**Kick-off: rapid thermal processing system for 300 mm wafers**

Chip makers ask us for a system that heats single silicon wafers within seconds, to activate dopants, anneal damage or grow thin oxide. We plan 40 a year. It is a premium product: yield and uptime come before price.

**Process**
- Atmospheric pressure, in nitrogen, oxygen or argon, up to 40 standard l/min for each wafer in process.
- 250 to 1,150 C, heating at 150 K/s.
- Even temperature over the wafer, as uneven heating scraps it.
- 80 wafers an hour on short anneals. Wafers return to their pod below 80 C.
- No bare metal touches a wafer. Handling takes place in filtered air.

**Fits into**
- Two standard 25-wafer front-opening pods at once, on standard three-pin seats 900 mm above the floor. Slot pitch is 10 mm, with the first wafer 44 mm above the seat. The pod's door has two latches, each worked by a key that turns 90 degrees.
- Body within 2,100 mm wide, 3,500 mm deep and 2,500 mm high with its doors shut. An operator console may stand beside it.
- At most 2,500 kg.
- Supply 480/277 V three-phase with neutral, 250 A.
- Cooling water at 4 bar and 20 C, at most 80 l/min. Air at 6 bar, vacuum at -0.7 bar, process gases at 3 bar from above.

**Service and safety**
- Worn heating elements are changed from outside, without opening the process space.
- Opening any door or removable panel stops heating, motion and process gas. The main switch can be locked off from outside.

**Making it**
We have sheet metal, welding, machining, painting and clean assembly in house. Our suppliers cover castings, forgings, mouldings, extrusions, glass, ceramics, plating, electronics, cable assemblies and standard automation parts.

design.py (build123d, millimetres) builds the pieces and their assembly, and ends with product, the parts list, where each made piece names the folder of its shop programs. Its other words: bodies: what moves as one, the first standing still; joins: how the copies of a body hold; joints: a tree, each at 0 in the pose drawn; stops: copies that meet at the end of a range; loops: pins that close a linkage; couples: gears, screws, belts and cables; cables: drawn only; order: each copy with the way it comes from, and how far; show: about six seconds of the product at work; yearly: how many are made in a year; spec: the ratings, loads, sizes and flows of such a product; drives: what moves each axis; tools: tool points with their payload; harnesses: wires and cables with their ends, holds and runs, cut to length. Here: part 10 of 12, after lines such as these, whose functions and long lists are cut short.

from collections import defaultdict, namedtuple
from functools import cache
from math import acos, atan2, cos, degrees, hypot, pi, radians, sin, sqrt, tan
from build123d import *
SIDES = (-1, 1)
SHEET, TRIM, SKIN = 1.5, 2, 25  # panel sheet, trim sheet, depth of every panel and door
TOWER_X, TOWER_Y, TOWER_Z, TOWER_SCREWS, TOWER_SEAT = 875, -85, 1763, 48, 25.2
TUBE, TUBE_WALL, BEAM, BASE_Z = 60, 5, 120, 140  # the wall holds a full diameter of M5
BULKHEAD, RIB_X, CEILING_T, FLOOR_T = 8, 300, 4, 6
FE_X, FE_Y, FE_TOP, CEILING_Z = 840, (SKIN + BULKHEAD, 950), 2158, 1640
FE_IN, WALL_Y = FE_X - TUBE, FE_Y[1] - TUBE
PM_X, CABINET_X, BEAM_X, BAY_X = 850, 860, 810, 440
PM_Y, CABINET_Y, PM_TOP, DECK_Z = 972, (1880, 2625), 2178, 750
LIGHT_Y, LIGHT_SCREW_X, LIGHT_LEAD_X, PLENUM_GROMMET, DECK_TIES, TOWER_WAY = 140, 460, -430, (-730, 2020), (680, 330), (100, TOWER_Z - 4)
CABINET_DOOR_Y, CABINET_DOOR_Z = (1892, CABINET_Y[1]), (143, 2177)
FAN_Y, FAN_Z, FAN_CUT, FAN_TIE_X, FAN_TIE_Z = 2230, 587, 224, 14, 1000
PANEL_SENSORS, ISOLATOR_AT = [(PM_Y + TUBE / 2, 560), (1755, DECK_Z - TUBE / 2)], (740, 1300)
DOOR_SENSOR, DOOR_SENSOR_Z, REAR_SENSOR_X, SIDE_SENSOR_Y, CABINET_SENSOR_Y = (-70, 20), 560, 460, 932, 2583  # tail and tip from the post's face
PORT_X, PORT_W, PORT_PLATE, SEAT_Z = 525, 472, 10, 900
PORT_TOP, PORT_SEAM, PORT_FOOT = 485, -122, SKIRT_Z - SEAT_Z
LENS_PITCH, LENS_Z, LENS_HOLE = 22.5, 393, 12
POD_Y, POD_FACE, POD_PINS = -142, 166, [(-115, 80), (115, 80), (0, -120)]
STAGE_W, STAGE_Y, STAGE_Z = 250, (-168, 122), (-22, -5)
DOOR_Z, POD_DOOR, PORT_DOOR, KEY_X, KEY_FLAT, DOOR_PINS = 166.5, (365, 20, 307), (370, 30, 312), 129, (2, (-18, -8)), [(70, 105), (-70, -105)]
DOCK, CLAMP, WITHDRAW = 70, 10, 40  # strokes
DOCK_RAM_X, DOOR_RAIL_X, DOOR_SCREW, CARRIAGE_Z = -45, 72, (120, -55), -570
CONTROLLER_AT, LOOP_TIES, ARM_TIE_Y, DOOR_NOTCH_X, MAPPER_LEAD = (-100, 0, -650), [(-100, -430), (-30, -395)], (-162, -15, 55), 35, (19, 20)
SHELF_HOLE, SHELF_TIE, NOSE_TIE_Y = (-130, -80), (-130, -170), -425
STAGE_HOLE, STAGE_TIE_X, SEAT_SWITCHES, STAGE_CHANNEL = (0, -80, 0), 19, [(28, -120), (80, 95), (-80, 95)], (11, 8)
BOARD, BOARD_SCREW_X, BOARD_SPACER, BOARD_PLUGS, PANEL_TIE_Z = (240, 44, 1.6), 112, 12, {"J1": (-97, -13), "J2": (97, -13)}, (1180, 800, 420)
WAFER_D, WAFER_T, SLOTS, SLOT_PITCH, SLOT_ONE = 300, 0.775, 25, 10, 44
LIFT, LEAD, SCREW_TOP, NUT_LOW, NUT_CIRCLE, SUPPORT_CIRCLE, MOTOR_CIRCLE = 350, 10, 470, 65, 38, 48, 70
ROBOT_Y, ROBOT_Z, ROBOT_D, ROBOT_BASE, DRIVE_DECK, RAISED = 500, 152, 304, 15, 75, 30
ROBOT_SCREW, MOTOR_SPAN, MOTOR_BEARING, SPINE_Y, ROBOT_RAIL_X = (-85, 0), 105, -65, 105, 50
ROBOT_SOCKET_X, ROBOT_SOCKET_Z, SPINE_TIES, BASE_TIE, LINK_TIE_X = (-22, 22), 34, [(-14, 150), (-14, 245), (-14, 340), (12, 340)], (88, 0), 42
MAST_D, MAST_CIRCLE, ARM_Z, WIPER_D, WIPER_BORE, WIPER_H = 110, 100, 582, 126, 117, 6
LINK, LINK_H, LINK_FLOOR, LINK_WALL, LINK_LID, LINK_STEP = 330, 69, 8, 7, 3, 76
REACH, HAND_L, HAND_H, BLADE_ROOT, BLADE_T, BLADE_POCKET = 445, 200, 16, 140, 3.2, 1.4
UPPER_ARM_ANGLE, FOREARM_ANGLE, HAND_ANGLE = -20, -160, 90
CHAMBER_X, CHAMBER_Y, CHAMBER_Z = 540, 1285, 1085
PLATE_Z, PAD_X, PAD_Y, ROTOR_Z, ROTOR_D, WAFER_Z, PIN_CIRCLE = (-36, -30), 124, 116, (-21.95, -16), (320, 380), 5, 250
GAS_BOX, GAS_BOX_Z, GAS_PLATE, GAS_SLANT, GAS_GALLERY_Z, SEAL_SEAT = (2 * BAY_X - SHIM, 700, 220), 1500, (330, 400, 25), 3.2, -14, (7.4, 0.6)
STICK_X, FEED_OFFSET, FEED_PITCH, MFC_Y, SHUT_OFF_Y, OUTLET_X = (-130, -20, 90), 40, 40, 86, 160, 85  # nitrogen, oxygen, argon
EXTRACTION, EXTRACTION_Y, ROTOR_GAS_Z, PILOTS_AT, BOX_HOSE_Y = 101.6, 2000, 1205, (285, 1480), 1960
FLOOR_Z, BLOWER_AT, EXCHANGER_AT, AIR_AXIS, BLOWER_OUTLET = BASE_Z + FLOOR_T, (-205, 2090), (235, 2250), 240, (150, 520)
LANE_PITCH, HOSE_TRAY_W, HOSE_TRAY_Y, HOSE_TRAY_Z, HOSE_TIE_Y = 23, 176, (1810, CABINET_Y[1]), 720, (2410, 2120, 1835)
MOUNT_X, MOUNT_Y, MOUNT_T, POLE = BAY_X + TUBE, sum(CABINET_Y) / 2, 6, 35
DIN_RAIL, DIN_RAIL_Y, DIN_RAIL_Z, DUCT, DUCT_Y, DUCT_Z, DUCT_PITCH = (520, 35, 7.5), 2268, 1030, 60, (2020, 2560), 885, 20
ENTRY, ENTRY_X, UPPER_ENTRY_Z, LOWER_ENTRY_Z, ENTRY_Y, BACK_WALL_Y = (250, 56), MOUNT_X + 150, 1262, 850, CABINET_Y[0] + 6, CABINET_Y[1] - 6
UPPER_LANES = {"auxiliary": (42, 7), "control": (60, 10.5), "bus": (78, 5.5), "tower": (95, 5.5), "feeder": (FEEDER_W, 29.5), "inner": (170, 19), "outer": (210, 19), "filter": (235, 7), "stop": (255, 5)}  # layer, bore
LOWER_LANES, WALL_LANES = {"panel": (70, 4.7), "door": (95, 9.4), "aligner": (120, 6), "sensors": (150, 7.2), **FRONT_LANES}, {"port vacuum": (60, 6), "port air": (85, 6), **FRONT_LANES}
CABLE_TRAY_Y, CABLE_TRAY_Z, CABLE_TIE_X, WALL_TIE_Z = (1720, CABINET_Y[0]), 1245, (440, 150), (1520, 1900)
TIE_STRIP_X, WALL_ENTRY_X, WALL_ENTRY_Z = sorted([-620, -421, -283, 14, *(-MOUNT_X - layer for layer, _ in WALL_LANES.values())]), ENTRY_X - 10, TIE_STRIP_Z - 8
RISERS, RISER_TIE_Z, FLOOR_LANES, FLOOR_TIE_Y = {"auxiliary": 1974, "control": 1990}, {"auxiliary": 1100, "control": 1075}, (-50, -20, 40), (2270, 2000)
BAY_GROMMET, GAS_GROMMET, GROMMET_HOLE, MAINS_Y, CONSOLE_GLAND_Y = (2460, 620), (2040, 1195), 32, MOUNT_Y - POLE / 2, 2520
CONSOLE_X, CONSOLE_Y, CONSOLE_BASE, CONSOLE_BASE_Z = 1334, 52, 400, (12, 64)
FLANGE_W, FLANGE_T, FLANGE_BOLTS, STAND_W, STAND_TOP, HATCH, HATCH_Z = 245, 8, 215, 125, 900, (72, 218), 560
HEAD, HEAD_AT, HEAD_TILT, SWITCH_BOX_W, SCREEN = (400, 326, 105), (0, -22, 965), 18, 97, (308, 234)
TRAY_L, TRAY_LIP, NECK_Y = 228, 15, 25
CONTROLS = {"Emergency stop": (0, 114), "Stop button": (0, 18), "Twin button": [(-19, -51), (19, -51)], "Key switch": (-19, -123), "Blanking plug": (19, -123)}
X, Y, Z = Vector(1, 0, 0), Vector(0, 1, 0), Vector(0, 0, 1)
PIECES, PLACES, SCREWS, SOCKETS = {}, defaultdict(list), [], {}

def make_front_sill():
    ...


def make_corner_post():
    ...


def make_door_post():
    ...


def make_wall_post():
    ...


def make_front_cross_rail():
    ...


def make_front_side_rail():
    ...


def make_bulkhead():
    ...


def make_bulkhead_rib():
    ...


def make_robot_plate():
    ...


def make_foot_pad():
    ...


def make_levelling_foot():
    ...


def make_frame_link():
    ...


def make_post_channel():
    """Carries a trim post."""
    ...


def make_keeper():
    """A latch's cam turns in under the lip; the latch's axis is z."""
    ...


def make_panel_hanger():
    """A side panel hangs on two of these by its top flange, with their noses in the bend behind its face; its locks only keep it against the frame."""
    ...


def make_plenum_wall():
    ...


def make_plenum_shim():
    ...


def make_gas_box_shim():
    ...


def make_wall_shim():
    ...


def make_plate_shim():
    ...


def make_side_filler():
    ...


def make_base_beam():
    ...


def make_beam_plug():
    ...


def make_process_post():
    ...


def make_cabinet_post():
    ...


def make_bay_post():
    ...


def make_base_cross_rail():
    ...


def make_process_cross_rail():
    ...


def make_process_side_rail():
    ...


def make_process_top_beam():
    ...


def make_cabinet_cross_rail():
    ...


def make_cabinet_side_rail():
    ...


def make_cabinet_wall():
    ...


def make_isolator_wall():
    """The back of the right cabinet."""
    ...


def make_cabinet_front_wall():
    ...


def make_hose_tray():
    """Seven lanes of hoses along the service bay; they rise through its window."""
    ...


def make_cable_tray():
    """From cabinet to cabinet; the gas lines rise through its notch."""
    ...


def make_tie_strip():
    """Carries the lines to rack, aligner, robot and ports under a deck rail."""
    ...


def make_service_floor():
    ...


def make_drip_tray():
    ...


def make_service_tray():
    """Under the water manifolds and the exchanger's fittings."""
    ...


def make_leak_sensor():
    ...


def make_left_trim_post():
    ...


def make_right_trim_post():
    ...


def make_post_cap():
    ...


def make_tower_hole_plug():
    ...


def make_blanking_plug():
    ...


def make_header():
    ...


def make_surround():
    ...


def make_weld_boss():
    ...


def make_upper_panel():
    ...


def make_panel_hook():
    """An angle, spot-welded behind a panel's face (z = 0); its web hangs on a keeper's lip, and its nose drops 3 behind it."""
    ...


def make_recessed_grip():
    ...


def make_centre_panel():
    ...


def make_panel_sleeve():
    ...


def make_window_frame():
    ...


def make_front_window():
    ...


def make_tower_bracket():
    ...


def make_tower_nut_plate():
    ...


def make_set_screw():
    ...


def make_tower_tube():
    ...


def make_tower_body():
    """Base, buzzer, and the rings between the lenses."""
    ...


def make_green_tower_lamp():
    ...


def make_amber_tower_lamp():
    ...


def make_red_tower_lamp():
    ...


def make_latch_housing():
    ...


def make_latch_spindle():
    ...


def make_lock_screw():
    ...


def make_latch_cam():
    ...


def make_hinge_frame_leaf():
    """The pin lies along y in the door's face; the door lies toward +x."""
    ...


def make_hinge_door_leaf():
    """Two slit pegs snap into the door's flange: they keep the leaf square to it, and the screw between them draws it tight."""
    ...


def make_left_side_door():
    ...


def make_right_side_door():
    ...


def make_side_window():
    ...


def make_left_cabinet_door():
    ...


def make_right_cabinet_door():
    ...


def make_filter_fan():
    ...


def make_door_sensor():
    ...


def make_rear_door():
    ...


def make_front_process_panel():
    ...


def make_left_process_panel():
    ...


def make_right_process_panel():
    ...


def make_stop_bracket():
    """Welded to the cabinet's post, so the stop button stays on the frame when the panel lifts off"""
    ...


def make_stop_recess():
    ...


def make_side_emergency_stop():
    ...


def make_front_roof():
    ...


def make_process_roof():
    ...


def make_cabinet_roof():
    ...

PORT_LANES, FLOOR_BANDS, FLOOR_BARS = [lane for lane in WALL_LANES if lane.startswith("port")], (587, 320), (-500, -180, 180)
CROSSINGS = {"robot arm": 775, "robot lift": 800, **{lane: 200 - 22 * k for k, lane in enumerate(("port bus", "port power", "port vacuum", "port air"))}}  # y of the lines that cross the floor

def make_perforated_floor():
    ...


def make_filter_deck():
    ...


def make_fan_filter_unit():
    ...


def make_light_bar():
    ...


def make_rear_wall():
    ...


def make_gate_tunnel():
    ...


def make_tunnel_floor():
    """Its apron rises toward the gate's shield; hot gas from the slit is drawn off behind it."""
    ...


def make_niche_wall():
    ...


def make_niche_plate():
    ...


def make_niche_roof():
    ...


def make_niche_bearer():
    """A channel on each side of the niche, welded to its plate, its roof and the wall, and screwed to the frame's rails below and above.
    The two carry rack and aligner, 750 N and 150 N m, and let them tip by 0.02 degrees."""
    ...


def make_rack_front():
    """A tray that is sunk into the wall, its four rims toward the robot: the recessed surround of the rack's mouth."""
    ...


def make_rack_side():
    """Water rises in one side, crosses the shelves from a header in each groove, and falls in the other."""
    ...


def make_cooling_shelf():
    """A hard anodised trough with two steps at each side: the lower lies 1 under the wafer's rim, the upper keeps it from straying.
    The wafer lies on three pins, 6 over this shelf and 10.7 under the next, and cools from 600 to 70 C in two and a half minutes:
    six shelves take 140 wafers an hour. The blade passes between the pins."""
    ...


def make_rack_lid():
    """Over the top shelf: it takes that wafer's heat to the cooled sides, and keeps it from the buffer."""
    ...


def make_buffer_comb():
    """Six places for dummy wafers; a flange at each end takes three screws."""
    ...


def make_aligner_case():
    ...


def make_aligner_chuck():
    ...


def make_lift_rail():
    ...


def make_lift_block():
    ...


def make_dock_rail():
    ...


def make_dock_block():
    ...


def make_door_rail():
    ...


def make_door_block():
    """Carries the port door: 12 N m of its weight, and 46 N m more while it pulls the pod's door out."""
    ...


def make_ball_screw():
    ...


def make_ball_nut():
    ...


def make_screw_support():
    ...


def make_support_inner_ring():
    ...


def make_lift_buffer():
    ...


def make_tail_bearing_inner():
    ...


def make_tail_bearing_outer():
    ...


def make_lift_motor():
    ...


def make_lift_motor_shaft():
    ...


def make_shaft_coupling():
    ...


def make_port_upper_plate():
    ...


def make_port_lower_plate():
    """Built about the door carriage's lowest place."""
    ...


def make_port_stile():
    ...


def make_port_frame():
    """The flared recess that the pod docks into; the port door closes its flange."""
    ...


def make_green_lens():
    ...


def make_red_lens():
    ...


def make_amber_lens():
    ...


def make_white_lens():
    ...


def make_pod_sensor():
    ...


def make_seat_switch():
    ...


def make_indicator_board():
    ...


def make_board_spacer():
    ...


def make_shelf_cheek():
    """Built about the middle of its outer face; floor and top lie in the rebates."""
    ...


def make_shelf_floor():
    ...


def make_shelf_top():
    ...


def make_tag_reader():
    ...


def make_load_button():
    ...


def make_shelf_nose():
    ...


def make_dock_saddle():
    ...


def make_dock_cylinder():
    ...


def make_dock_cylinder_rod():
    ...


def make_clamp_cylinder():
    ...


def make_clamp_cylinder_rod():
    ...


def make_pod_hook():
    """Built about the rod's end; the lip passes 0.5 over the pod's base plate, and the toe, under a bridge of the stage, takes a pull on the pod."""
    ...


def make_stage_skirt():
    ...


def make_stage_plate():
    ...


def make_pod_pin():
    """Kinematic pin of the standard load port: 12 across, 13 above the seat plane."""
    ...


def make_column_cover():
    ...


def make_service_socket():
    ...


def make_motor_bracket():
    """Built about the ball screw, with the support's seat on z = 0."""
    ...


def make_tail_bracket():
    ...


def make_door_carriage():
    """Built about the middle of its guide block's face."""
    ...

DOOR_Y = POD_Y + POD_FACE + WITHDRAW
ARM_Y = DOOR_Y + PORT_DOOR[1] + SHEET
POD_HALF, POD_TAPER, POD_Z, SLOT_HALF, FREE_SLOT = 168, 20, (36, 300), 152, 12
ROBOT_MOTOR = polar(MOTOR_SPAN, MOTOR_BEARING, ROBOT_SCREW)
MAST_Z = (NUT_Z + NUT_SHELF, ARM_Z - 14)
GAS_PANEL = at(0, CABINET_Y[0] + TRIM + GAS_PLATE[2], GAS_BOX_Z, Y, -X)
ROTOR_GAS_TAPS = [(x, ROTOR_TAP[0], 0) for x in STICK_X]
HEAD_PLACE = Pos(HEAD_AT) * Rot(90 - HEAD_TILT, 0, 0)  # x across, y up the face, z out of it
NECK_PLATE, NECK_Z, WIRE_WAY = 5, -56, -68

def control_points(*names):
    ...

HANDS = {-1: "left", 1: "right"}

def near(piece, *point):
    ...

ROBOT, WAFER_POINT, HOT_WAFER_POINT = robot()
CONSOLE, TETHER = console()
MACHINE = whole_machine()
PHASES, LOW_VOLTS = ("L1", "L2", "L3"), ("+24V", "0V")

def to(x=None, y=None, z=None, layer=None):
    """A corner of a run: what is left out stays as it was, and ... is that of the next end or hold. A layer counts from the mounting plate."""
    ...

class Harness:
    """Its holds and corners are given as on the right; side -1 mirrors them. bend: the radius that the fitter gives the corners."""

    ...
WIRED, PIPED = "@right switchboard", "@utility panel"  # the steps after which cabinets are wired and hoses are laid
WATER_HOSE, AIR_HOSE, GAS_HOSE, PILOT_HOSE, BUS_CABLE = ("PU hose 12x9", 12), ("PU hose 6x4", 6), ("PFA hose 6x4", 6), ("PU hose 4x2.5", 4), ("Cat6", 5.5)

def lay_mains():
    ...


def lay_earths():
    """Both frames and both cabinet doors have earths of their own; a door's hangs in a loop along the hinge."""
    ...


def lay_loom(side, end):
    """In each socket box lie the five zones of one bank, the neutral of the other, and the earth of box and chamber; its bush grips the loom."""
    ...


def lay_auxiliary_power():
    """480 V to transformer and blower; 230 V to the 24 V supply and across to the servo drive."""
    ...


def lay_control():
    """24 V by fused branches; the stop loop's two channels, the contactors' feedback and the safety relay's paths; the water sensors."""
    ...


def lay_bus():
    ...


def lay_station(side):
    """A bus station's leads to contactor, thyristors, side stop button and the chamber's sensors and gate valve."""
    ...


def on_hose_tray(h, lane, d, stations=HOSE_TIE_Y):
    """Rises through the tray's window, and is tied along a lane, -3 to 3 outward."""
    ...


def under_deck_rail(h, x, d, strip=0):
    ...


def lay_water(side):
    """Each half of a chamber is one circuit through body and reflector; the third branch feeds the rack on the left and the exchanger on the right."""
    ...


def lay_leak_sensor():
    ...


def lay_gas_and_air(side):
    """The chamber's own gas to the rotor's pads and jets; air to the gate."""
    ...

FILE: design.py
def lay_gas_box():
    h = Harness("pilot air hose", 25, PIPED)
    way = on_hose_tray(h, -3, AIR_HOSE[1], HOSE_TIE_Y[:2])
    h.run(h.socket("a", "Air service unit-1", "outlets", 2), to(z=370), to(x=...), *way, to(y=BOX_HOSE_Y), to(x=..., z=1220), to(y=..., z=1340), h.socket("b", "Pilot valves-1", "air"))
    h.cable("a", "b", *AIR_HOSE)
    for level in SIDES:
        for k, x in enumerate(STICK_X):
            outlet = 6 - k if level > 0 else 1 + k
            h = Harness(f"pilot hose {outlet}", 18, PIPED)
            h.run(h.socket("a", "Pilot valves-1", f"pilot {outlet}"), to(y=2005 + 7 * k), to(z=...), to(x=...), h.socket("b", near("Gas valve", -x, 0, GAS_BOX_Z + level), "pilot"))
            h.cable("a", "b", *PILOT_HOSE)
    for k, (gas, tapping) in enumerate(zip(("nitrogen", "oxygen", "argon"), ROTOR_GAS_TAPS)):
        h, mouth = Harness(f"rotor {gas} feed hose", 30, PIPED), (GAS_PANEL * Pos(*tapping)).position
        h.run(h.end("a", "Gas manifold-1", "fitting", mouth, Y), to(y=1985), to(x=mouth.X + 45, z=mouth.Z - 28), to(z=1310), to(x=..., z=...), h.socket("b", "Rotor gas unit-1", "inlets", 2 - k))
        h.cable("a", "b", *GAS_HOSE)
    h = Harness("gas panel bus", 18, PIPED)
    order = [(0, -1), (0, 1), (1, 1), (2, 1), (2, -1), (1, -1)]
    ends = [h.socket("station", "Bus station-2", "coil", 2, 4), h.socket("pilots", "Pilot valves-1", "bus"),
            *(h.socket(f"flow{n}", near("Flow controller", -STICK_X[k], 0, GAS_BOX_Z + level), "bus", keyed="bus address") for n, (k, level) in enumerate(order, 1)), h.socket("rotors", "Rotor gas unit-1", "bus")]
    h.run(ends[0], to(z=GAS_GROMMET[1]), to(x=340), to(z=...), to(x=..., y=1990), ends[1], cover="twisted")
    for a, b in zip(ends, ends[1:]):
        if a != ends[0]:
            h.run(a, to(y=2082), to(x=..., z=...), b, cover="twisted")
        h.wires(a, b, "0.25 mm2", 1.9, *LOW_VOLTS)
        h.wires(a, b, "0.25 mm2", 0.05, "gas bus A", "gas bus B")


def along_floor(h, lane, d):
    """From an outlet at the utility panel forward over the service floor and the trays' rims."""
    return to(z=340), to(x=..., y=2430), to(z=185), to(y=2360), to(y=2305, z=...), *(h.hold((lane, y, FLOOR_Z + d / 2), Y, tie="Service floor-1") for y in FLOOR_TIE_Y), to(y=1960), to(y=1900, z=205)


def lay_aligner():
    h = Harness("aligner cable", 35, "@front end", -1)
    h.run(h.socket("a", "Bus station-1", "field", 20, 4), to(z=820), to(x=..., y=1960, z=...), h.entry("aligner"), to(y=1780), to(z=...), under_deck_rail(h, MOUNT_X + LOWER_LANES["aligner"][0], 6),
          to(y=1470), to(y=1400, z=640), to(x=..., y=...), h.socket("b", "Aligner case-1", "control"))
    h.cable("a", "b", "4x0.34 screened cable", 6, 1.7, *LOW_VOLTS, "aligner A", "aligner B")
    h = Harness("aligner vacuum hose", 25, "@front end")
    h.run(h.socket("a", "Vacuum regulator-1", "outlets", 1), *along_floor(h, FLOOR_LANES[1], AIR_HOSE[1]), to(y=1630), to(x=..., z=...), under_deck_rail(h, 14, AIR_HOSE[1]), to(y=...), h.socket("b", "Aligner case-1", "vacuum"))
    h.cable("a", "b", *AIR_HOSE)


MOTOR_NETS, FINE_HOSE = ("U", "V", "W", "PE", "brake +", "brake -", "encoder +", "encoder -"), ("PU hose 3.2x2", 3.2)
ARM_JOINTS, ENCODER_SUPPLY, ENCODER_BUS = ("shoulder", "elbow", "wrist", "hand"), ("+12V", "0V"), ("encoders A", "encoders B")  # the four encoders answer in turn on one pair
ARM_PINS = (*ENCODER_SUPPLY, *ENCODER_BUS, *(f"{joint} {net}" for joint in ARM_JOINTS for net in "UVW"))  # on the drive, and on both sides of the robot's socket
MOTOR_CABLE = ("4x0.75+2x0.34+2x0.25 screened servo cable", 9, 1.6, *MOTOR_NETS)
FRONT_LINES = {"robot arm": ("8x2x0.25 screened cable", 9, 1, *ARM_PINS), "robot lift": MOTOR_CABLE,
               "port power": ("5x1 cable", 8, 2.4, "L 230 fused", "N 230 fused", "PE", "torque on A", "torque on B"), "port bus": BUS_CABLE, "port air": AIR_HOSE, "port vacuum": AIR_HOSE}


def across_floor(h, lane, count):
    return [h.hold(Vector(x, CROSSINGS[lane], BASE_Z + TRIM + WALL_LANES[lane][1] / 2), X, tie="Perforated floor-1") for x in FLOOR_BARS[:count]]


def lay_front_lines():
    """From the left cabinet and the utility panel under the left chamber, through the rear wall and over the floor to the robot and the left port; that one feeds the right."""
    outlets = {"port air": ("Air service unit-1", 1, FLOOR_LANES[2]), "port vacuum": ("Vacuum regulator-1", 0, FLOOR_LANES[0])}
    for lane, (layer, d) in WALL_LANES.items():
        h, x = Harness(f"{lane} line", 6 * d, "@right load port", -1), MOUNT_X + layer
        if lane in outlets:
            unit, outlet, floor_lane = outlets[lane]
            way = [h.socket("a", unit, "outlets", outlet), *along_floor(h, -floor_lane, d), to(y=1780 + layer), to(x=...), to(y=1660, z=...)]
        else:
            way = [h.socket("a", "Arm drive-1" if lane == "robot arm" else "Servo drive-1", lane), to(z=560), to(x=..., z=760), to(z=...), h.entry(lane), to(y=1810), to(y=1670, z=...)]
        way += [under_deck_rail(h, x, d), under_deck_rail(h, x, d, 1), h.hold((x, WALL_Y, WALL_ENTRY_Z), Y, by="Wall cable entry-1")]
        if lane in PORT_LANES:
            ties = [h.hold((x, y, BASE_Z + TRIM + d / 2), Y, tie="Perforated floor-1") for y in FLOOR_BANDS]
            h.run(*way, to(y=825), to(z=...), *ties, to(y=280), to(x=..., y=110, z=...), h.socket("b", "Port controller-1", lane))
            link = Harness(f"{lane} link", 6 * d, "@right load port")
            link.run(link.socket("a", "Port controller-1", lane, 1), to(y=...), to(x=FLOOR_BARS[0] - 25, z=...), *across_floor(link, lane, 3), to(x=250), to(x=..., z=...), link.socket("b", "Port controller-2", lane))
            link.cable("a", "b", *FRONT_LINES[lane])
        else:
            h.run(*way, to(y=...), to(z=...), *across_floor(h, lane, 2), to(x=...), h.socket("b", f"{lane.split()[1].title()} socket-1", "plug"))
        h.cable("a", "b", *FRONT_LINES[lane])


def lay_robot():
    """The arm's wires hang in a loop under the mast, and twist up through the hollow shoulder, elbow and wrist."""
    spot = lambda *point: (ROBOT.place * Pos(*point)).position
    h = Harness("robot lift wiring", 22, "@robot lift drive")
    h.run(h.socket("a", "Lift socket-1", "cups"), spot(ROBOT_SOCKET_X[1], 85, ROBOT_SOCKET_Z), to(x=..., y=ROBOT_Y + 30, z=...), h.hold(spot(*BASE_TIE, ROBOT_BASE + 3), Y, tie="Robot base-1"),
          to(y=ROBOT_Y - 50), spot(85, ROBOT_MOTOR[1], 80), to(z=...), h.socket("b", "Lift motor-1", "power"), cover="sleeve")
    h.wires("a", "b", "AWG20 PTFE 600 V", 1.6, *MOTOR_NETS[:4])
    h.wires("a", "b", "AWG24 PTFE", 0.3, *MOTOR_NETS[4:])
    h, upper, fore = Harness("robot arm wiring", 16, "@forearm"), *(lambda *point, link=link: (PLACES[link][0] * Pos(*point)).position for link in ("Upper arm", "Forearm"))
    *rising, falling = (h.hold(spot(x, SPINE_Y - 2.4, z), Z, tie="Robot spine-1") for x, z in SPINE_TIES)
    mast, floor = h.hold(spot(0, 0, MAST_Z[0] + 2), Z, by="Mast gland-1"), LINK_FLOOR + 2
    root, tip = (h.hold(upper(x, 0, floor), upper(1) - upper(0), tie="Upper arm-1", after="Joint actuator-1") for x in (LINK_TIE_X, LINK - 2 * LINK_TIE_X))
    h.run(h.socket("base", "Arm socket-1", "cups", order=ARM_PINS), to(y=ROBOT_Y + SPINE_Y - 12), to(x=..., y=..., z=ROBOT_Z + 120), *rising, to(z=ROBOT_Z + SPINE_TIES[-1][1] + 30), to(x=...), falling, cover="braid")
    h.run(falling, to(z=ROBOT_Z + 48), to(x=..., y=...), mast, bend=55, cover="braid")
    h.run(mast, to(z=ROBOT_Z + 250), to(x=..., y=..., z=ROBOT_Z + 400), h.socket("shoulder", "Shoulder actuator-1", "leads"), cover="twisted")
    h.run(mast, spot(0, 0, 300), to(z=ROBOT_Z + ARM_Z + floor + 8), root, h.socket("elbow", "Joint actuator-1", "power", fitted_in_place=True, after="Joint actuator-1"))
    past_actuator = lambda link: (link(55, 0, floor), link(66, 38, floor + 3), link(150, 37, floor + 3), link(210, 0, floor))
    fore_root, fore_tip = (h.hold(fore(x, 0, floor), fore(1) - fore(0), tie="Forearm-1") for x in (LINK_TIE_X, LINK - 2 * LINK_TIE_X))
    h.run(root, *past_actuator(upper), tip, upper(LINK, 0, floor), fore(0, 0, floor + 8), fore_root, h.socket("wrist", "Joint actuator-2", "power", fitted_in_place=True), bend=10, cover="twisted")
    h.run(fore_root, *past_actuator(fore), fore_tip, fore(LINK, 0, floor), h.socket("hand", "Wrist actuator-1", "power", fitted_in_place=True), bend=10, cover="twisted")
    for before, joint, amps in zip(("base", *ARM_JOINTS), ARM_JOINTS, (2.5, 1.5, 1.5, 1)):
        h.wires("base", joint, "AWG24 PTFE", amps, *(f"{joint} {net}" for net in "UVW"))
        h.wires(before, joint, "AWG28 PTFE", 0.05, *ENCODER_BUS)
        h.wires(before, joint, "AWG28 PTFE", 0.4, *ENCODER_SUPPLY)

def lay_port(side):
    """Each actuator has two hoses from the controller's valves, and its switches go to the inputs. The door's lines hang in a loop beside its arm."""
    hand, spot = HANDS[side], lambda x=0, y=0, z=0: Vector(side * PORT_X + x, y, SEAT_Z + z)
    own, arm = lambda piece, x=0: near(piece, *spot(x, 0, CARRIAGE_Z)), lambda x, y, z: spot(x, y, CARRIAGE_Z + z)

    def serve(name, copy, fork, *way, **words):
        for row, count in (("air", 2), ("switches", 1)):
            h.run(fork, *way, h.socket(f"{name}_{row}", copy, row, 0, count, **words), bend=14)
        for _ in SIDES:
            h.cable("valves", f"{name}_air", *FINE_HOSE)
        h.wires("inputs", f"{name}_switches", "AWG28 PTFE", 0.02, f"+24V {name}", f"{name} out", f"{name} home")

    def from_controller(group, hoses, point):
        fork = h.hold(point, Z)
        h.run(h.socket("valves", own("Port controller"), f"{group}_valves", 0, hoses), fork)
        h.run(h.socket("inputs", own("Port controller"), f"{group}_inputs", keyed="length"), fork)
        return fork

    h = Harness(f"{hand} door motor cable", 58, own("Port controller"))
    h.run(h.socket("a", own("Port controller"), "motor"), to(z=...), h.socket("b", own("Lift motor", DOOR_SCREW[0]), "power"))
    h.cable("a", "b", *MOTOR_CABLE)

    h, leaf = Harness(f"{hand} door lines", 32, f"@{hand} door leaf"), lambda x, y, z: spot(x, DOOR_Y + y, DOOR_Z - LIFT + z)
    rising, falling = (h.hold(spot(x, -6, z), Z, tie=own("Port lower plate")) for x, z in LOOP_TIES)
    hanging, *lying, upright = (h.hold(point, along, tie=own("Door arm")) for point, along in
                                ((arm(-16, ARM_TIE_Y[0], -10), Z), *((arm(0, y, 30), Y) for y in ARM_TIE_Y[1:]), (arm(0, ARM_Y - 5, 110), Z)))
    slide, split = h.hold(arm(-16, ARM_TIE_Y[0], 25), Z), h.hold(arm(0, ARM_Y - 6, 140), Z)
    h.run(from_controller("door", 8, spot(LOOP_TIES[0][0] + 5, -14, -470)), rising, to(z=SEAT_Z + LOOP_TIES[1][1] + 50), to(x=...), falling, cover="spiral")
    h.run(falling, to(z=SEAT_Z + CARRIAGE_Z - 125), to(x=..., y=...), hanging, slide, bend=80, cover="spiral")
    h.run(slide, arm(-16, ARM_TIE_Y[0], 105), arm(0, -50, 30), *lying, to(y=...), upright, split, bend=26, cover="spiral")
    serve("slide", own("Door slide cylinder"), slide, to(z=SEAT_Z + CARRIAGE_Z + 90), to(x=..., y=...))
    for k, (end, (x, z)) in enumerate(zip(SIDES, DOOR_PINS[::-1]), 1):
        pocket = h.hold(leaf(end * DOOR_NOTCH_X, 21, -130), Z)
        h.run(split, to(z=SEAT_Z + CARRIAGE_Z + 155), leaf(end * DOOR_NOTCH_X, 21, -180), pocket)
        serve(f"key{k}", own("Key actuator", end * KEY_X), pocket, leaf(end * DOOR_NOTCH_X, 21, -60), to(x=..., y=...), after=own("Mapping sensor"))
        h.run(pocket, leaf(end * DOOR_NOTCH_X, 23, z + 30), to(x=...), to(z=...), h.end(f"cup{k}", own("Port door"), "fitting", leaf(x + 8, 8, z), Y, after=own("Mapping sensor")), bend=13)
        h.cable("valves", f"cup{k}", *FINE_HOSE)
    h.run(pocket, leaf(*MAPPER_LEAD, 0), leaf(*MAPPER_LEAD, 140), h.socket("mapper", own("Mapping sensor"), "signal", after=own("Mapping sensor")))
    h.wires("inputs", "mapper", "AWG28 PTFE", 0.1, *LOW_VOLTS, "wafer seen")

    h = Harness(f"{hand} shelf lines", 22, own("Stage skirt"))
    tie, fork = h.hold(spot(*SHELF_TIE, PORT_SEAM + PORT_PLATE + 4), Y, tie=own("Shelf floor")), h.hold(spot(SHELF_TIE[0], -200, -104), Y)
    h.run(from_controller("shelf", 4, spot(*SHELF_HOLE, -480)), spot(*SHELF_HOLE, -92), spot(SHELF_TIE[0], -145, -108), tie, fork, cover="spiral")
    serve("dock", own("Dock cylinder"), fork, to(y=-400), to(x=..., z=...))
    serve("clamp", own("Clamp cylinder"), fork, spot(SHELF_TIE[0], -270, -85), spot(0, POD_Y - 82, -70), to(z=...))
    nose = h.run(fork, spot(SHELF_TIE[0], NOSE_TIE_Y, -95), h.hold(spot(0, NOSE_TIE_Y, PORT_SEAM + PORT_PLATE + 1), X, tie=own("Shelf floor")), cover="twisted")
    for name, piece, nets in (("antenna", "Tag reader", ("antenna A", "antenna B")), ("button", "Load button", ("+24V button", "load"))):
        h.run(nose, to(x=...), to(y=...), h.socket(name, own(piece), "leads"), bend=8, cover="twisted")
        h.wires("inputs", name, "AWG28 PTFE", 0.1, *nets)
    channel = lambda x, y: spot(x, POD_Y + y, STAGE_Z[0] + 3)
    (x, front), (_, rear), _ = SEAT_SWITCHES
    seats = [h.socket(f"seat{k}", near("Seat switch", *channel(*point)), "leads") for k, point in enumerate(SEAT_SWITCHES, 1)]
    mouth = h.hold(channel(STAGE_TIE_X, STAGE_HOLE[1]) + Z * 4, X, tie=own("Stage plate"), after=own("Seat switch"))
    h.run(fork, spot(SHELF_TIE[0], -290, -85), spot(7, POD_Y + STAGE_HOLE[1], -70), to(z=...), mouth, bend=10, cover="twisted")
    h.run(mouth, channel(x, STAGE_HOLE[1]), channel(x, front), seats[0], bend=4)
    far = h.run(mouth, channel(x, STAGE_HOLE[1]), h.hold(channel(x, rear - 15), Y), bend=4)
    for seat, point in zip(seats[1:], SEAT_SWITCHES[1:]):
        h.run(far, channel(x, rear), channel(*point), seat, bend=4)
    for a, b, net in zip(("inputs", *seats), (*seats, "inputs"), ("+24V seat", "seat 1", "seat 2", "pod seated")):
        h.wires(a, b, "AWG28 PTFE", 0.02, net)

    h = Harness(f"{hand} service cable", 30, own("Service socket"))
    h.run(h.socket("a", own("Port controller"), "service"), to(y=-160), to(x=..., y=-205, z=...), h.socket("b", own("Service socket"), "link"))
    h.cable("a", "b", *BUS_CABLE)

    h = Harness(f"{hand} pod sensor lead", 6, own("Indicator board"))
    h.run(h.socket("a", own("Pod sensor"), "leads"), to(y=17), to(z=SEAT_Z + LENS_Z - BOARD[1] / 2 - 4), to(y=50), to(x=..., z=...), h.header("b", own("Indicator board"), "J2"), cover="twisted")
    h.wires("a", "b", "AWG28 PTFE", 0.02, "+24V fused", "pod present", "0V")

    h, x = Harness(f"{hand} indicator cable", 32, "@right load port"), RIB_X if side > 0 else 2.7 - FE_IN
    mounts = [h.hold(Vector(x, FE_Y[0] + TUBE + 2.7, z), Z, by="tape", on=own("Bulkhead rib" if side > 0 else "Corner post")) for z in PANEL_TIE_Z]
    h.run(h.header("a", own("Indicator board"), "J1"), to(y=...), to(x=...), *mounts, to(z=...), to(x=...), h.socket("b", own("Port controller"), "indicators"))
    h.cable("a", "b", "4x0.25 screened cable", 5.3, 0.1, *LOW_VOLTS, "A", "B")


def under_roof(h, lane, level):
    """From the upper cable entry up the cabinet's wall, forward along the top beam and through the plenum wall."""
    (layer, d), (x, z) = UPPER_LANES[lane], PLENUM_GROMMET
    ties = [h.hold((MOUNT_X + layer, ENTRY_Y - d / 2, height), Z, tie=h.own("Cabinet front wall")) for height in WALL_TIE_Z]
    mounts = [h.hold((PM_X - TUBE - d / 2, y, PM_TOP - 90 + 12 * level), Y, by="tape", on=h.own("Process top beam")) for y in (1650, 1400, 1150)]
    return (h.entry(lane), to(y=ENTRY_Y - 70), to(z=1380), to(y=..., z=1470), *ties, to(z=...), to(y=1810), to(x=..., y=1710), *mounts,
            to(y=1100), to(x=-x, y=970, z=z + 6 * level), to(y=WALL_Y - 70))


def lay_ceiling():
    """Mains to the filter unit; 24 V to the light bar and the signal tower."""
    h = Harness("filter unit cable", 40, "@front end", -1)
    h.run(h.socket("a", "Terminal row-1", "outgoing", 6, 3), to(z=...), to(x=...), *under_roof(h, "filter", 1), to(y=...), to(z=...), h.socket("b", "Fan filter unit-1", "supply"))
    h.cable("a", "b", "3x1 cable", UPPER_LANES["filter"][1], 1.1, "L 230 fused", "N 230 fused", "PE")
    h, (y, z) = Harness("tower and light wiring", 22, "Tower body-1", -1), TOWER_WAY
    *ties, fork = (h.hold(Vector(PLENUM_GROMMET[0], station, CEILING_Z + CEILING_T + 3), Y, **words) for station, words in (*((tie, {"tie": "Filter deck-1"}) for tie in DECK_TIES), (270, {})))
    h.run(h.socket("station", "Bus station-1", "signals", 0, 7), to(layer=140), to(z=1150), to(x=..., z=...), *under_roof(h, "tower", -1), to(z=...), *ties, fork, cover="sleeve")
    h.run(fork, to(y=..., z=CEILING_Z + 25), to(x=...), h.socket("light", "Light bar-1", "supply", 0, 2), bend=12, cover="twisted")
    h.run(fork, to(y=y), to(z=z), to(x=TOWER_X), to(y=...), h.socket("tower", "Tower body-1", "leads"), bend=11, cover="sleeve")
    h.wires("station", "light", "0.34 mm2", 0.5, "light on", "0V light")
    h.wires("station", "tower", "0.25 mm2", 0.2, "red", "amber", "green", "buzzer", "0V")


SENSOR_CABLE = ("4x0.25 cable", LOWER_LANES["panel"][1], 0.03, *LOW_VOLTS, "shut A", "shut B")


def lay_doors(side):
    """The sensor of each door and each lift-off side panel goes to two safe inputs of the bus station; the fan's leads cross the cabinet door's hinge along its axis."""
    hand, r = HANDS[side], SENSOR_CABLE[1] / 2

    def interlock(door, after, first, x, y, z=DOOR_SENSOR_Z, poles=4):
        h = Harness(f"{door} interlock", 25, after, side)
        h.cable(h.socket("a", h.own("Bus station"), "doors", first, poles), h.socket("b", near("Door sensor", x, y, z), "lead"), *SENSOR_CABLE)
        return h

    def mount(piece, point, along):
        return h.hold(point, along, by="tape", on=near(piece, *h.mirrored(point)))

    h = interlock(f"{hand} rear panel", PIPED, 0, side * PM_X, *PANEL_SENSORS[1])
    h.run("a", to(layer=135), to(y=1950, z=960), to(x=..., z=...), h.entry("panel"), to(y=...), to(z=...), "b")
    h = interlock(f"{hand} side door and front panel", "@front end", 5, side * FE_X, SIDE_SENSOR_Y, poles=8)
    fork = h.run("a", to(layer=160), to(y=1975, z=950), to(x=..., z=...), h.entry("door"), to(y=1835), to(z=600), to(x=..., y=1790), to(z=...),
                 *(mount("Process side rail", (PM_X - TUBE / 2, y, DECK_Z - TUBE - LOWER_LANES["door"][1] / 2), Y) for y in (1700, 1450, 1220)), to(y=1170), to(x=..., y=1110, z=...), h.hold((720, 1060, DOOR_SENSOR_Z), Y), bend=35)
    for end in ("b", h.socket("panel", near("Door sensor", side * PM_X, *PANEL_SENSORS[0]), "lead")):
        h.run(fork, to(y=...), end)
    h.cable("a", "panel", *SENSOR_CABLE[:3], *(f"{net} panel" for net in SENSOR_CABLE[3:]))
    h, x, front, rear = interlock(f"{hand} cabinet door", PIPED, 14, side * CABINET_X, CABINET_SENSOR_Y), CABINET_X - TUBE + 12, CABINET_Y[0] + TUBE + r, CABINET_Y[1] - TUBE - r
    h.run("a", to(x=...), to(y=..., z=900), *(mount("Cabinet post", (x, front, z), Z) for z in (820, 300)), to(z=...),
          *(mount("Base beam", (x, y, BASE_Z + r), Y) for y in (2050, 2450)), to(y=...), mount("Cabinet post", (x, rear, 380), Z), to(z=430), to(x=740, y=..., z=490), to(z=...), "b")
    if side > 0:
        h, (y, z) = interlock("rear door", PIPED, 20, REAR_SENSOR_X, CABINET_Y[1]), BAY_GROMMET
        h.run("a", to(layer=160), to(y=2130, z=...), to(y=2330), to(x=..., y=2400), mount("Wiring duct", (MOUNT_X + DUCT + r, 2440, DUCT_Z), Y), to(y=2500), to(z=700), to(y=y - 5, z=z - 5), to(x=...), to(z=...), "b")
    h, hinge = Harness(f"{hand} door fan leads", 15, f"@{hand} cabinet door", side), CABINET_X - TUBE / 2 + FAN_TIE_X
    h.run(h.socket("a", h.own("Bus station"), "signals", 9, 2), to(x=...), to(y=..., z=1090), h.hold((hinge, front, FAN_TIE_Z), Z, tie=near("Cabinet post", side * hinge, front, FAN_TIE_Z)), to(z=950), to(y=2000, z=830), to(x=..., y=..., z=710),
          mount(f"{hand.title()} cabinet door", (CABINET_X + SKIN - SHEET - r, CABINET_DOOR_Y[0] + 40, 660), Z), to(x=..., z=...), h.socket("b", h.own("Filter fan"), "leads"), cover="sleeve")
    h.wires("a", "b", "0.5 mm2 flex", 0.85, "+24V fan", "0V")


CONSOLE_SIGNALS = ("cycle stop", "left module on", "right module on", "service key")


def lay_console():
    """Down the stand, and on under the raised floor."""
    h, head = Harness("console wiring", 18, "@console head"), CONSOLE.place * HEAD_PLACE * Pos(0, HEAD[1] / 2)
    spot, stand = lambda *point: (head * Pos(*point)).position, lambda y, z: Vector(CONSOLE_X, CONSOLE_Y + y, z)
    box_x, down = -(HEAD[0] + SWITCH_BOX_W) / 2, Plane(head).y_dir
    keys, neck, flap = h.hold(spot(-HEAD[0] / 2 - 10, 0, WIRE_WAY), X), h.hold(spot(0, -110, NECK_Z), down), h.hold(stand(NECK_Y, 470), Z)
    devices = [(piece, point) for piece in list(CONTROLS)[:4] for point in control_points(piece)]
    for k, ((piece, (x, y, _)), nets) in enumerate(zip(devices, [("stop loop A3", "stop loop A4", "stop loop B3", "stop loop B4"), *(("+24V C", signal) for signal in CONSOLE_SIGNALS)])):
        h.run(h.socket(f"key{k}", near(piece, *spot(box_x + x, y)), "contacts", 0, len(nets)), spot(box_x + x, y, -82), spot(box_x + 20, y / 20, WIRE_WAY - 4), keys)
        h.wires("machine", f"key{k}", "0.34 mm2", 0.1, *nets)
    h.run(keys, spot(-60, 0, WIRE_WAY), spot(0, -70, NECK_Z), neck, spot(0, -190, NECK_Z), stand(NECK_Y, STAND_TOP - 20), flap, stand(NECK_Y, 200), stand(0, 100), h.end("machine", None, "open", stand(0, 6), Z), bend=60, cover="ties")
    h.run(h.socket("screen", "Touch screen-1", "supply", 0, 2), spot(-30, -20, NECK_Z), spot(0, -80, NECK_Z), neck)
    h.run(h.socket("link", "Touch screen-1", "link"), spot(30, -25, NECK_Z), spot(0, -85, NECK_Z), neck, bend=60)
    h.run(h.socket("service", "Service frame-1", "link"), to(y=...), flap, bend=35)
    h.wires("machine", "screen", "0.75 mm2", 1.1, "+24V C", "0V C")
    for name in ("link", "service"):
        h.cable(name, "machine", *BUS_CABLE)


for lay in (lay_mains, lay_earths, lay_auxiliary_power, lay_control, lay_bus, lay_gas_box, lay_leak_sensor, lay_aligner, lay_front_lines, lay_ceiling, lay_robot, lay_console):
    lay()
for side in SIDES:
    for end in SIDES:
        lay_loom(side, end)
    for lay in (lay_station, lay_water, lay_gas_and_air, lay_port, lay_doors):
        lay(side)

# ---------------------------------------------------------------- show


def arm_at(x, y, heading, aside=180):
    """Joint values that put the wrist at x, y, with the lower blade pointing that way and the upper one aside."""
    half = degrees(acos(hypot(x, y - ROBOT_Y) / (2 * LINK)))
    bearing = degrees(atan2(y - ROBOT_Y, x))
    shoulder = bearing + half - UPPER_ARM_ANGLE
    elbow = bearing - half - FOREARM_ANGLE - shoulder
    return {"shoulder": round(shoulder, 3), "elbow": round(elbow, 3), "wrist": round(heading - HAND_ANGLE - shoulder - elbow, 3), "upper wrist": round(aside - heading, 3)}


def glide(start, end, steps, seconds):
    """A straight move of the wrist."""
    return [{"move": arm_at(*(a + (b - a) * k / steps for a, b in zip(start, end))), "seconds": seconds / steps, "steady": True} for k in range(1, steps + 1)]


def show():
    before_gate, in_chamber = (CHAMBER_X, 270, 90, 180), (CHAMBER_X, CHAMBER_Y - REACH, 90, 195)
    before_pod, in_pod = (PORT_X, 730, 270), (PORT_X, POD_Y + REACH, 270)
    lift_to = lambda z: {"robot lift": round(z + 3 - WAFER_POINT[2], 1)}
    swing = [arm_at(PORT_X, ROBOT_Y - 230 * sin(radians(heading)), heading) for heading in range(120, 271, 30)]
    return [
        {"move": {"right gate": 90, "left door lift": LIFT, "left rotor": 360, "upper wrist": 90, **lift_to(CHAMBER_Z + WAFER_Z + 2)}, "seconds": 0.9},
        *glide((0, 270, 90, 180), before_gate, 3, 0.6), *glide(before_gate, in_chamber, 6, 0.8),
        {"move": {"left port door": -WITHDRAW, "left rotor": 720}, "seconds": 0.4},
        {"light": True, "seconds": 0.3},
        *glide(in_chamber, before_gate, 6, 0.8),
        {"move": {"right gate": 0, "left latch key 1": 90, "left latch key 2": 90, "right rotor": 360, "aligner": 360, **lift_to(SEAT_Z + SLOT_ONE + FREE_SLOT * SLOT_PITCH)}, "seconds": 0.6},
        *[{"move": pose, "seconds": 0.15, "steady": True} for pose in swing], *glide(before_pod, in_pod, 6, 0.8),
        {"move": {"left dock": -DOCK, "left pod clamp": -CLAMP}, "seconds": 0.7},
    ]


if __name__ == "__main__":
    assembly = Compound(children=[
        *[place * make_front_sill() for place in PLACES["Front sill"]],  # Front sill
        *[place * make_corner_post() for place in PLACES["Corner post"]],  # Corner post
        *[place * make_door_post() for place in PLACES["Door post"]],  # Door post
        *[place * make_wall_post() for place in PLACES["Wall post"]],  # Wall post
        *[place * make_front_cross_rail() for place in PLACES["Front cross rail"]],  # Front cross rail
        *[place * make_front_side_rail() for place in PLACES["Front side rail"]],  # Front side rail
        *[place * make_bulkhead() for place in PLACES["Bulkhead"]],  # Bulkhead
        *[place * make_bulkhead_rib() for place in PLACES["Bulkhead rib"]],  # Bulkhead rib
        *[place * make_robot_plate() for place in PLACES["Robot plate"]],  # Robot plate
        *[place * make_foot_pad() for place in PLACES["Foot pad"]],  # Foot pad
        *[place * make_levelling_foot() for place in PLACES["Levelling foot"]],  # Levelling foot
        *[place * make_frame_link() for place in PLACES["Frame link"]],  # Frame link
        *[place * make_post_channel() for place in PLACES["Post channel"]],  # Post channel
        *[place * make_keeper() for place in PLACES["Keeper"]],  # Keeper
        *[place * make_panel_hanger() for place in PLACES["Panel hanger"]],  # Panel hanger
        *[place * make_plenum_wall() for place in PLACES["Plenum wall"]],  # Plenum wall
        *[place * make_plenum_shim() for place in PLACES["Plenum shim"]],  # Plenum shim
        *[place * make_gas_box_shim() for place in PLACES["Gas box shim"]],  # Gas box shim
        *[place * make_wall_shim() for place in PLACES["Wall shim"]],  # Wall shim
        *[place * make_plate_shim() for place in PLACES["Plate shim"]],  # Plate shim
        *[place * make_side_filler() for place in PLACES["Side filler"]],  # Side filler
        *[place * make_base_beam() for place in PLACES["Base beam"]],  # Base beam
        *[place * make_beam_plug() for place in PLACES["Beam plug"]],  # Beam plug
        *[place * make_process_post() for place in PLACES["Process post"]],  # Process post
        *[place * make_cabinet_post() for place in PLACES["Cabinet post"]],  # Cabinet post
        *[place * make_bay_post() for place in PLACES["Bay post"]],  # Bay post
        *[place * make_base_cross_rail() for place in PLACES["Base cross rail"]],  # Base cross rail
        *[place * make_process_cross_rail() for place in PLACES["Process cross rail"]],  # Process cross rail
        *[place * make_process_side_rail() for place in PLACES["Process side rail"]],  # Process side rail
        *[place * make_process_top_beam() for place in PLACES["Process top beam"]],  # Process top beam
        *[place * make_cabinet_cross_rail() for place in PLACES["Cabinet cross rail"]],  # Cabinet cross rail
        *[place * make_cabinet_side_rail() for place in PLACES["Cabinet side rail"]],  # Cabinet side rail
        *[place * make_cabinet_wall() for place in PLACES["Cabinet wall"]],  # Cabinet wall
        *[place * make_isolator_wall() for place in PLACES["Isolator wall"]],  # Isolator wall
        *[place * make_cabinet_front_wall() for place in PLACES["Cabinet front wall"]],  # Cabinet front wall
        *[place * make_hose_tray() for place in PLACES["Hose tray"]],  # Hose tray
        *[place * make_cable_tray() for place in PLACES["Cable tray"]],  # Cable tray
        *[place * make_tie_strip() for place in PLACES["Tie strip"]],  # Tie strip
        *[place * make_service_floor() for place in PLACES["Service floor"]],  # Service floor
        *[place * make_drip_tray() for place in PLACES["Drip tray"]],  # Drip tray
        *[place * make_service_tray() for place in PLACES["Service tray"]],  # Service tray
        *[place * make_leak_sensor() for place in PLACES["Leak sensor"]],  # Leak sensor
        *[place * make_left_trim_post() for place in PLACES["Left trim post"]],  # Left trim post
        *[place * make_right_trim_post() for place in PLACES["Right trim post"]],  # Right trim post
        *[place * make_post_cap() for place in PLACES["Post cap"]],  # Post cap
        *[place * make_tower_hole_plug() for place in PLACES["Tower hole plug"]],  # Tower hole plug
        *[place * make_blanking_plug() for place in PLACES["Blanking plug"]],  # Blanking plug
        *[place * make_header() for place in PLACES["Header"]],  # Header
        *[place * make_surround() for place in PLACES["Surround"]],  # Surround
        *[place * make_weld_boss() for place in PLACES["Weld boss"]],  # Weld boss
        *[place * make_upper_panel() for place in PLACES["Upper panel"]],  # Upper panel
        *[place * make_panel_hook() for place in PLACES["Panel hook"]],  # Panel hook
        *[place * make_recessed_grip() for place in PLACES["Recessed grip"]],  # Recessed grip
        *[place * make_centre_panel() for place in PLACES["Centre panel"]],  # Centre panel
        *[place * make_panel_sleeve() for place in PLACES["Panel sleeve"]],  # Panel sleeve
        *[place * make_window_frame() for place in PLACES["Window frame"]],  # Window frame
        *[place * make_front_window() for place in PLACES["Front window"]],  # Front window
        *[place * make_tower_bracket() for place in PLACES["Tower bracket"]],  # Tower bracket
        *[place * make_tower_nut_plate() for place in PLACES["Tower nut plate"]],  # Tower nut plate
        *[place * make_set_screw() for place in PLACES["Set screw"]],  # Set screw
        *[place * make_tower_tube() for place in PLACES["Tower tube"]],  # Tower tube
        *[place * make_tower_body() for place in PLACES["Tower body"]],  # Tower body
        *[place * make_green_tower_lamp() for place in PLACES["Green tower lamp"]],  # Green tower lamp
        *[place * make_amber_tower_lamp() for place in PLACES["Amber tower lamp"]],  # Amber tower lamp
        *[place * make_red_tower_lamp() for place in PLACES["Red tower lamp"]],  # Red tower lamp
        *[place * make_latch_housing() for place in PLACES["Latch housing"]],  # Latch housing
        *[place * make_latch_spindle() for place in PLACES["Latch spindle"]],  # Latch spindle
        *[place * make_latch_cam() for place in PLACES["Latch cam"]],  # Latch cam
        *[place * make_lock_screw() for place in PLACES["Lock screw"]],  # Lock screw
        *[place * make_hinge_frame_leaf() for place in PLACES["Hinge frame leaf"]],  # Hinge frame leaf
        *[place * make_hinge_door_leaf() for place in PLACES["Hinge door leaf"]],  # Hinge door leaf
        *[place * make_left_side_door() for place in PLACES["Left side door"]],  # Left side door
        *[place * make_right_side_door() for place in PLACES["Right side door"]],  # Right side door
        *[place * make_side_window() for place in PLACES["Side window"]],  # Side window
        *[place * make_left_cabinet_door() for place in PLACES["Left cabinet door"]],  # Left cabinet door
        *[place * make_right_cabinet_door() for place in PLACES["Right cabinet door"]],  # Right cabinet door
        *[place * make_filter_fan() for place in PLACES["Filter fan"]],  # Filter fan
        *[place * make_door_sensor() for place in PLACES["Door sensor"]],  # Door sensor
        *[place * make_rear_door() for place in PLACES["Rear door"]],  # Rear door
        *[place * make_front_process_panel() for place in PLACES["Front process panel"]],  # Front process panel
        *[place * make_left_process_panel() for place in PLACES["Left process panel"]],  # Left process panel
        *[place * make_right_process_panel() for place in PLACES["Right process panel"]],  # Right process panel
        *[place * make_stop_bracket() for place in PLACES["Stop bracket"]],  # Stop bracket
        *[place * make_stop_recess() for place in PLACES["Stop recess"]],  # Stop recess
        *[place * make_side_emergency_stop() for place in PLACES["Side emergency stop"]],  # Side emergency stop
        *[place * make_front_roof() for place in PLACES["Front roof"]],  # Front roof
        *[place * make_process_roof() for place in PLACES["Process roof"]],  # Process roof
        *[place * make_cabinet_roof() for place in PLACES["Cabinet roof"]],  # Cabinet roof
        *[place * make_perforated_floor() for place in PLACES["Perforated floor"]],  # Perforated floor
        *[place * make_filter_deck() for place in PLACES["Filter deck"]],  # Filter deck
        *[place * make_fan_filter_unit() for place in PLACES["Fan filter unit"]],  # Fan filter unit
        *[place * make_light_bar() for place in PLACES["Light bar"]],  # Light bar
        *[place * make_rear_wall() for place in PLACES["Rear wall"]],  # Rear wall
        *[place * make_gate_tunnel() for place in PLACES["Gate tunnel"]],  # Gate tunnel
        *[place * make_tunnel_floor() for place in PLACES["Tunnel floor"]],  # Tunnel floor
        *[place * make_niche_wall() for place in PLACES["Niche wall"]],  # Niche wall
        *[place * make_niche_plate() for place in PLACES["Niche plate"]],  # Niche plate
        *[place * make_niche_roof() for place in PLACES["Niche roof"]],  # Niche roof
        *[place * make_niche_bearer() for place in PLACES["Niche bearer"]],  # Niche bearer
        *[place * make_rack_front() for place in PLACES["Rack front"]],  # Rack front
        *[place * make_rack_side() for place in PLACES["Rack side"]],  # Rack side
        *[place * make_cooling_shelf() for place in PLACES["Cooling shelf"]],  # Cooling shelf
        *[place * make_rack_lid() for place in PLACES["Rack lid"]],  # Rack lid
        *[place * make_buffer_comb() for place in PLACES["Buffer comb"]],  # Buffer comb
        *[place * make_aligner_case() for place in PLACES["Aligner case"]],  # Aligner case
        *[place * make_aligner_chuck() for place in PLACES["Aligner chuck"]],  # Aligner chuck
        *[place * make_lift_rail() for place in PLACES["Lift rail"]],  # Lift rail
        *[place * make_lift_block() for place in PLACES["Lift block"]],  # Lift block
        *[place * make_dock_rail() for place in PLACES["Dock rail"]],  # Dock rail
        *[place * make_dock_block() for place in PLACES["Dock block"]],  # Dock block
        *[place * make_door_rail() for place in PLACES["Door rail"]],  # Door rail
        *[place * make_door_block() for place in PLACES["Door block"]],  # Door block
        *[place * make_ball_screw() for place in PLACES["Ball screw"]],  # Ball screw
        *[place * make_ball_nut() for place in PLACES["Ball nut"]],  # Ball nut
        *[place * make_screw_support() for place in PLACES["Screw support"]],  # Screw support
        *[place * make_support_inner_ring() for place in PLACES["Support inner ring"]],  # Support inner ring
        *[place * make_lift_buffer() for place in PLACES["Lift buffer"]],  # Lift buffer
        *[place * make_tail_bearing_inner() for place in PLACES["Tail bearing inner"]],  # Tail bearing inner
        *[place * make_tail_bearing_outer() for place in PLACES["Tail bearing outer"]],  # Tail bearing outer
        *[place * make_lift_motor() for place in PLACES["Lift motor"]],  # Lift motor
        *[place * make_lift_motor_shaft() for place in PLACES["Lift motor shaft"]],  # Lift motor shaft
        *[place * make_shaft_coupling() for place in PLACES["Shaft coupling"]],  # Shaft coupling
        *[place * make_port_upper_plate() for place in PLACES["Port upper plate"]],  # Port upper plate
        *[place * make_port_lower_plate() for place in PLACES["Port lower plate"]],  # Port lower plate
        *[place * make_port_stile() for place in PLACES["Port stile"]],  # Port stile
        *[place * make_port_frame() for place in PLACES["Port frame"]],  # Port frame
        *[place * make_green_lens() for place in PLACES["Green lens"]],  # Green lens
        *[place * make_red_lens() for place in PLACES["Red lens"]],  # Red lens
        *[place * make_amber_lens() for place in PLACES["Amber lens"]],  # Amber lens
        *[place * make_white_lens() for place in PLACES["White lens"]],  # White lens
        *[place * make_pod_sensor() for place in PLACES["Pod sensor"]],  # Pod sensor
        *[place * make_seat_switch() for place in PLACES["Seat switch"]],  # Seat switch
        *[place * make_indicator_board() for place in PLACES["Indicator board"]],  # Indicator board
        *[place * make_board_spacer() for place in PLACES["Board spacer"]],  # Board spacer
        *[place * make_shelf_cheek() for place in PLACES["Shelf cheek"]],  # Shelf cheek

        *[place * make_shelf_floor() for place in PLACES["Shelf floor"]],  # Shelf floor
        *[place * make_shelf_top() for place in PLACES["Shelf top"]],  # Shelf top
        *[place * make_tag_reader() for place in PLACES["Tag reader"]],  # Tag reader
        *[place * make_load_button() for place in PLACES["Load button"]],  # Load button
        *[place * make_shelf_nose() for place in PLACES["Shelf nose"]],  # Shelf nose
        *[place * make_dock_saddle() for place in PLACES["Dock saddle"]],  # Dock saddle
        *[place * make_dock_cylinder() for place in PLACES["Dock cylinder"]],  # Dock cylinder
        *[place * make_dock_cylinder_rod() for place in PLACES["Dock cylinder rod"]],  # Dock cylinder rod
        *[place * make_clamp_cylinder() for place in PLACES["Clamp cylinder"]],  # Clamp cylinder
        *[place * make_clamp_cylinder_rod() for place in PLACES["Clamp cylinder rod"]],  # Clamp cylinder rod
        *[place * make_pod_hook() for place in PLACES["Pod hook"]],  # Pod hook
        *[place * make_stage_skirt() for place in PLACES["Stage skirt"]],  # Stage skirt
        *[place * make_stage_plate() for place in PLACES["Stage plate"]],  # Stage plate
        *[place * make_pod_pin() for place in PLACES["Pod pin"]],  # Pod pin
        *[place * make_column_cover() for place in PLACES["Column cover"]],  # Column cover
        *[place * make_service_socket() for place in PLACES["Service socket"]],  # Service socket
        *[place * make_motor_bracket() for place in PLACES["Motor bracket"]],  # Motor bracket
        *[place * make_tail_bracket() for place in PLACES["Tail bracket"]],  # Tail bracket
        *[place * make_door_carriage() for place in PLACES["Door carriage"]],  # Door carriage
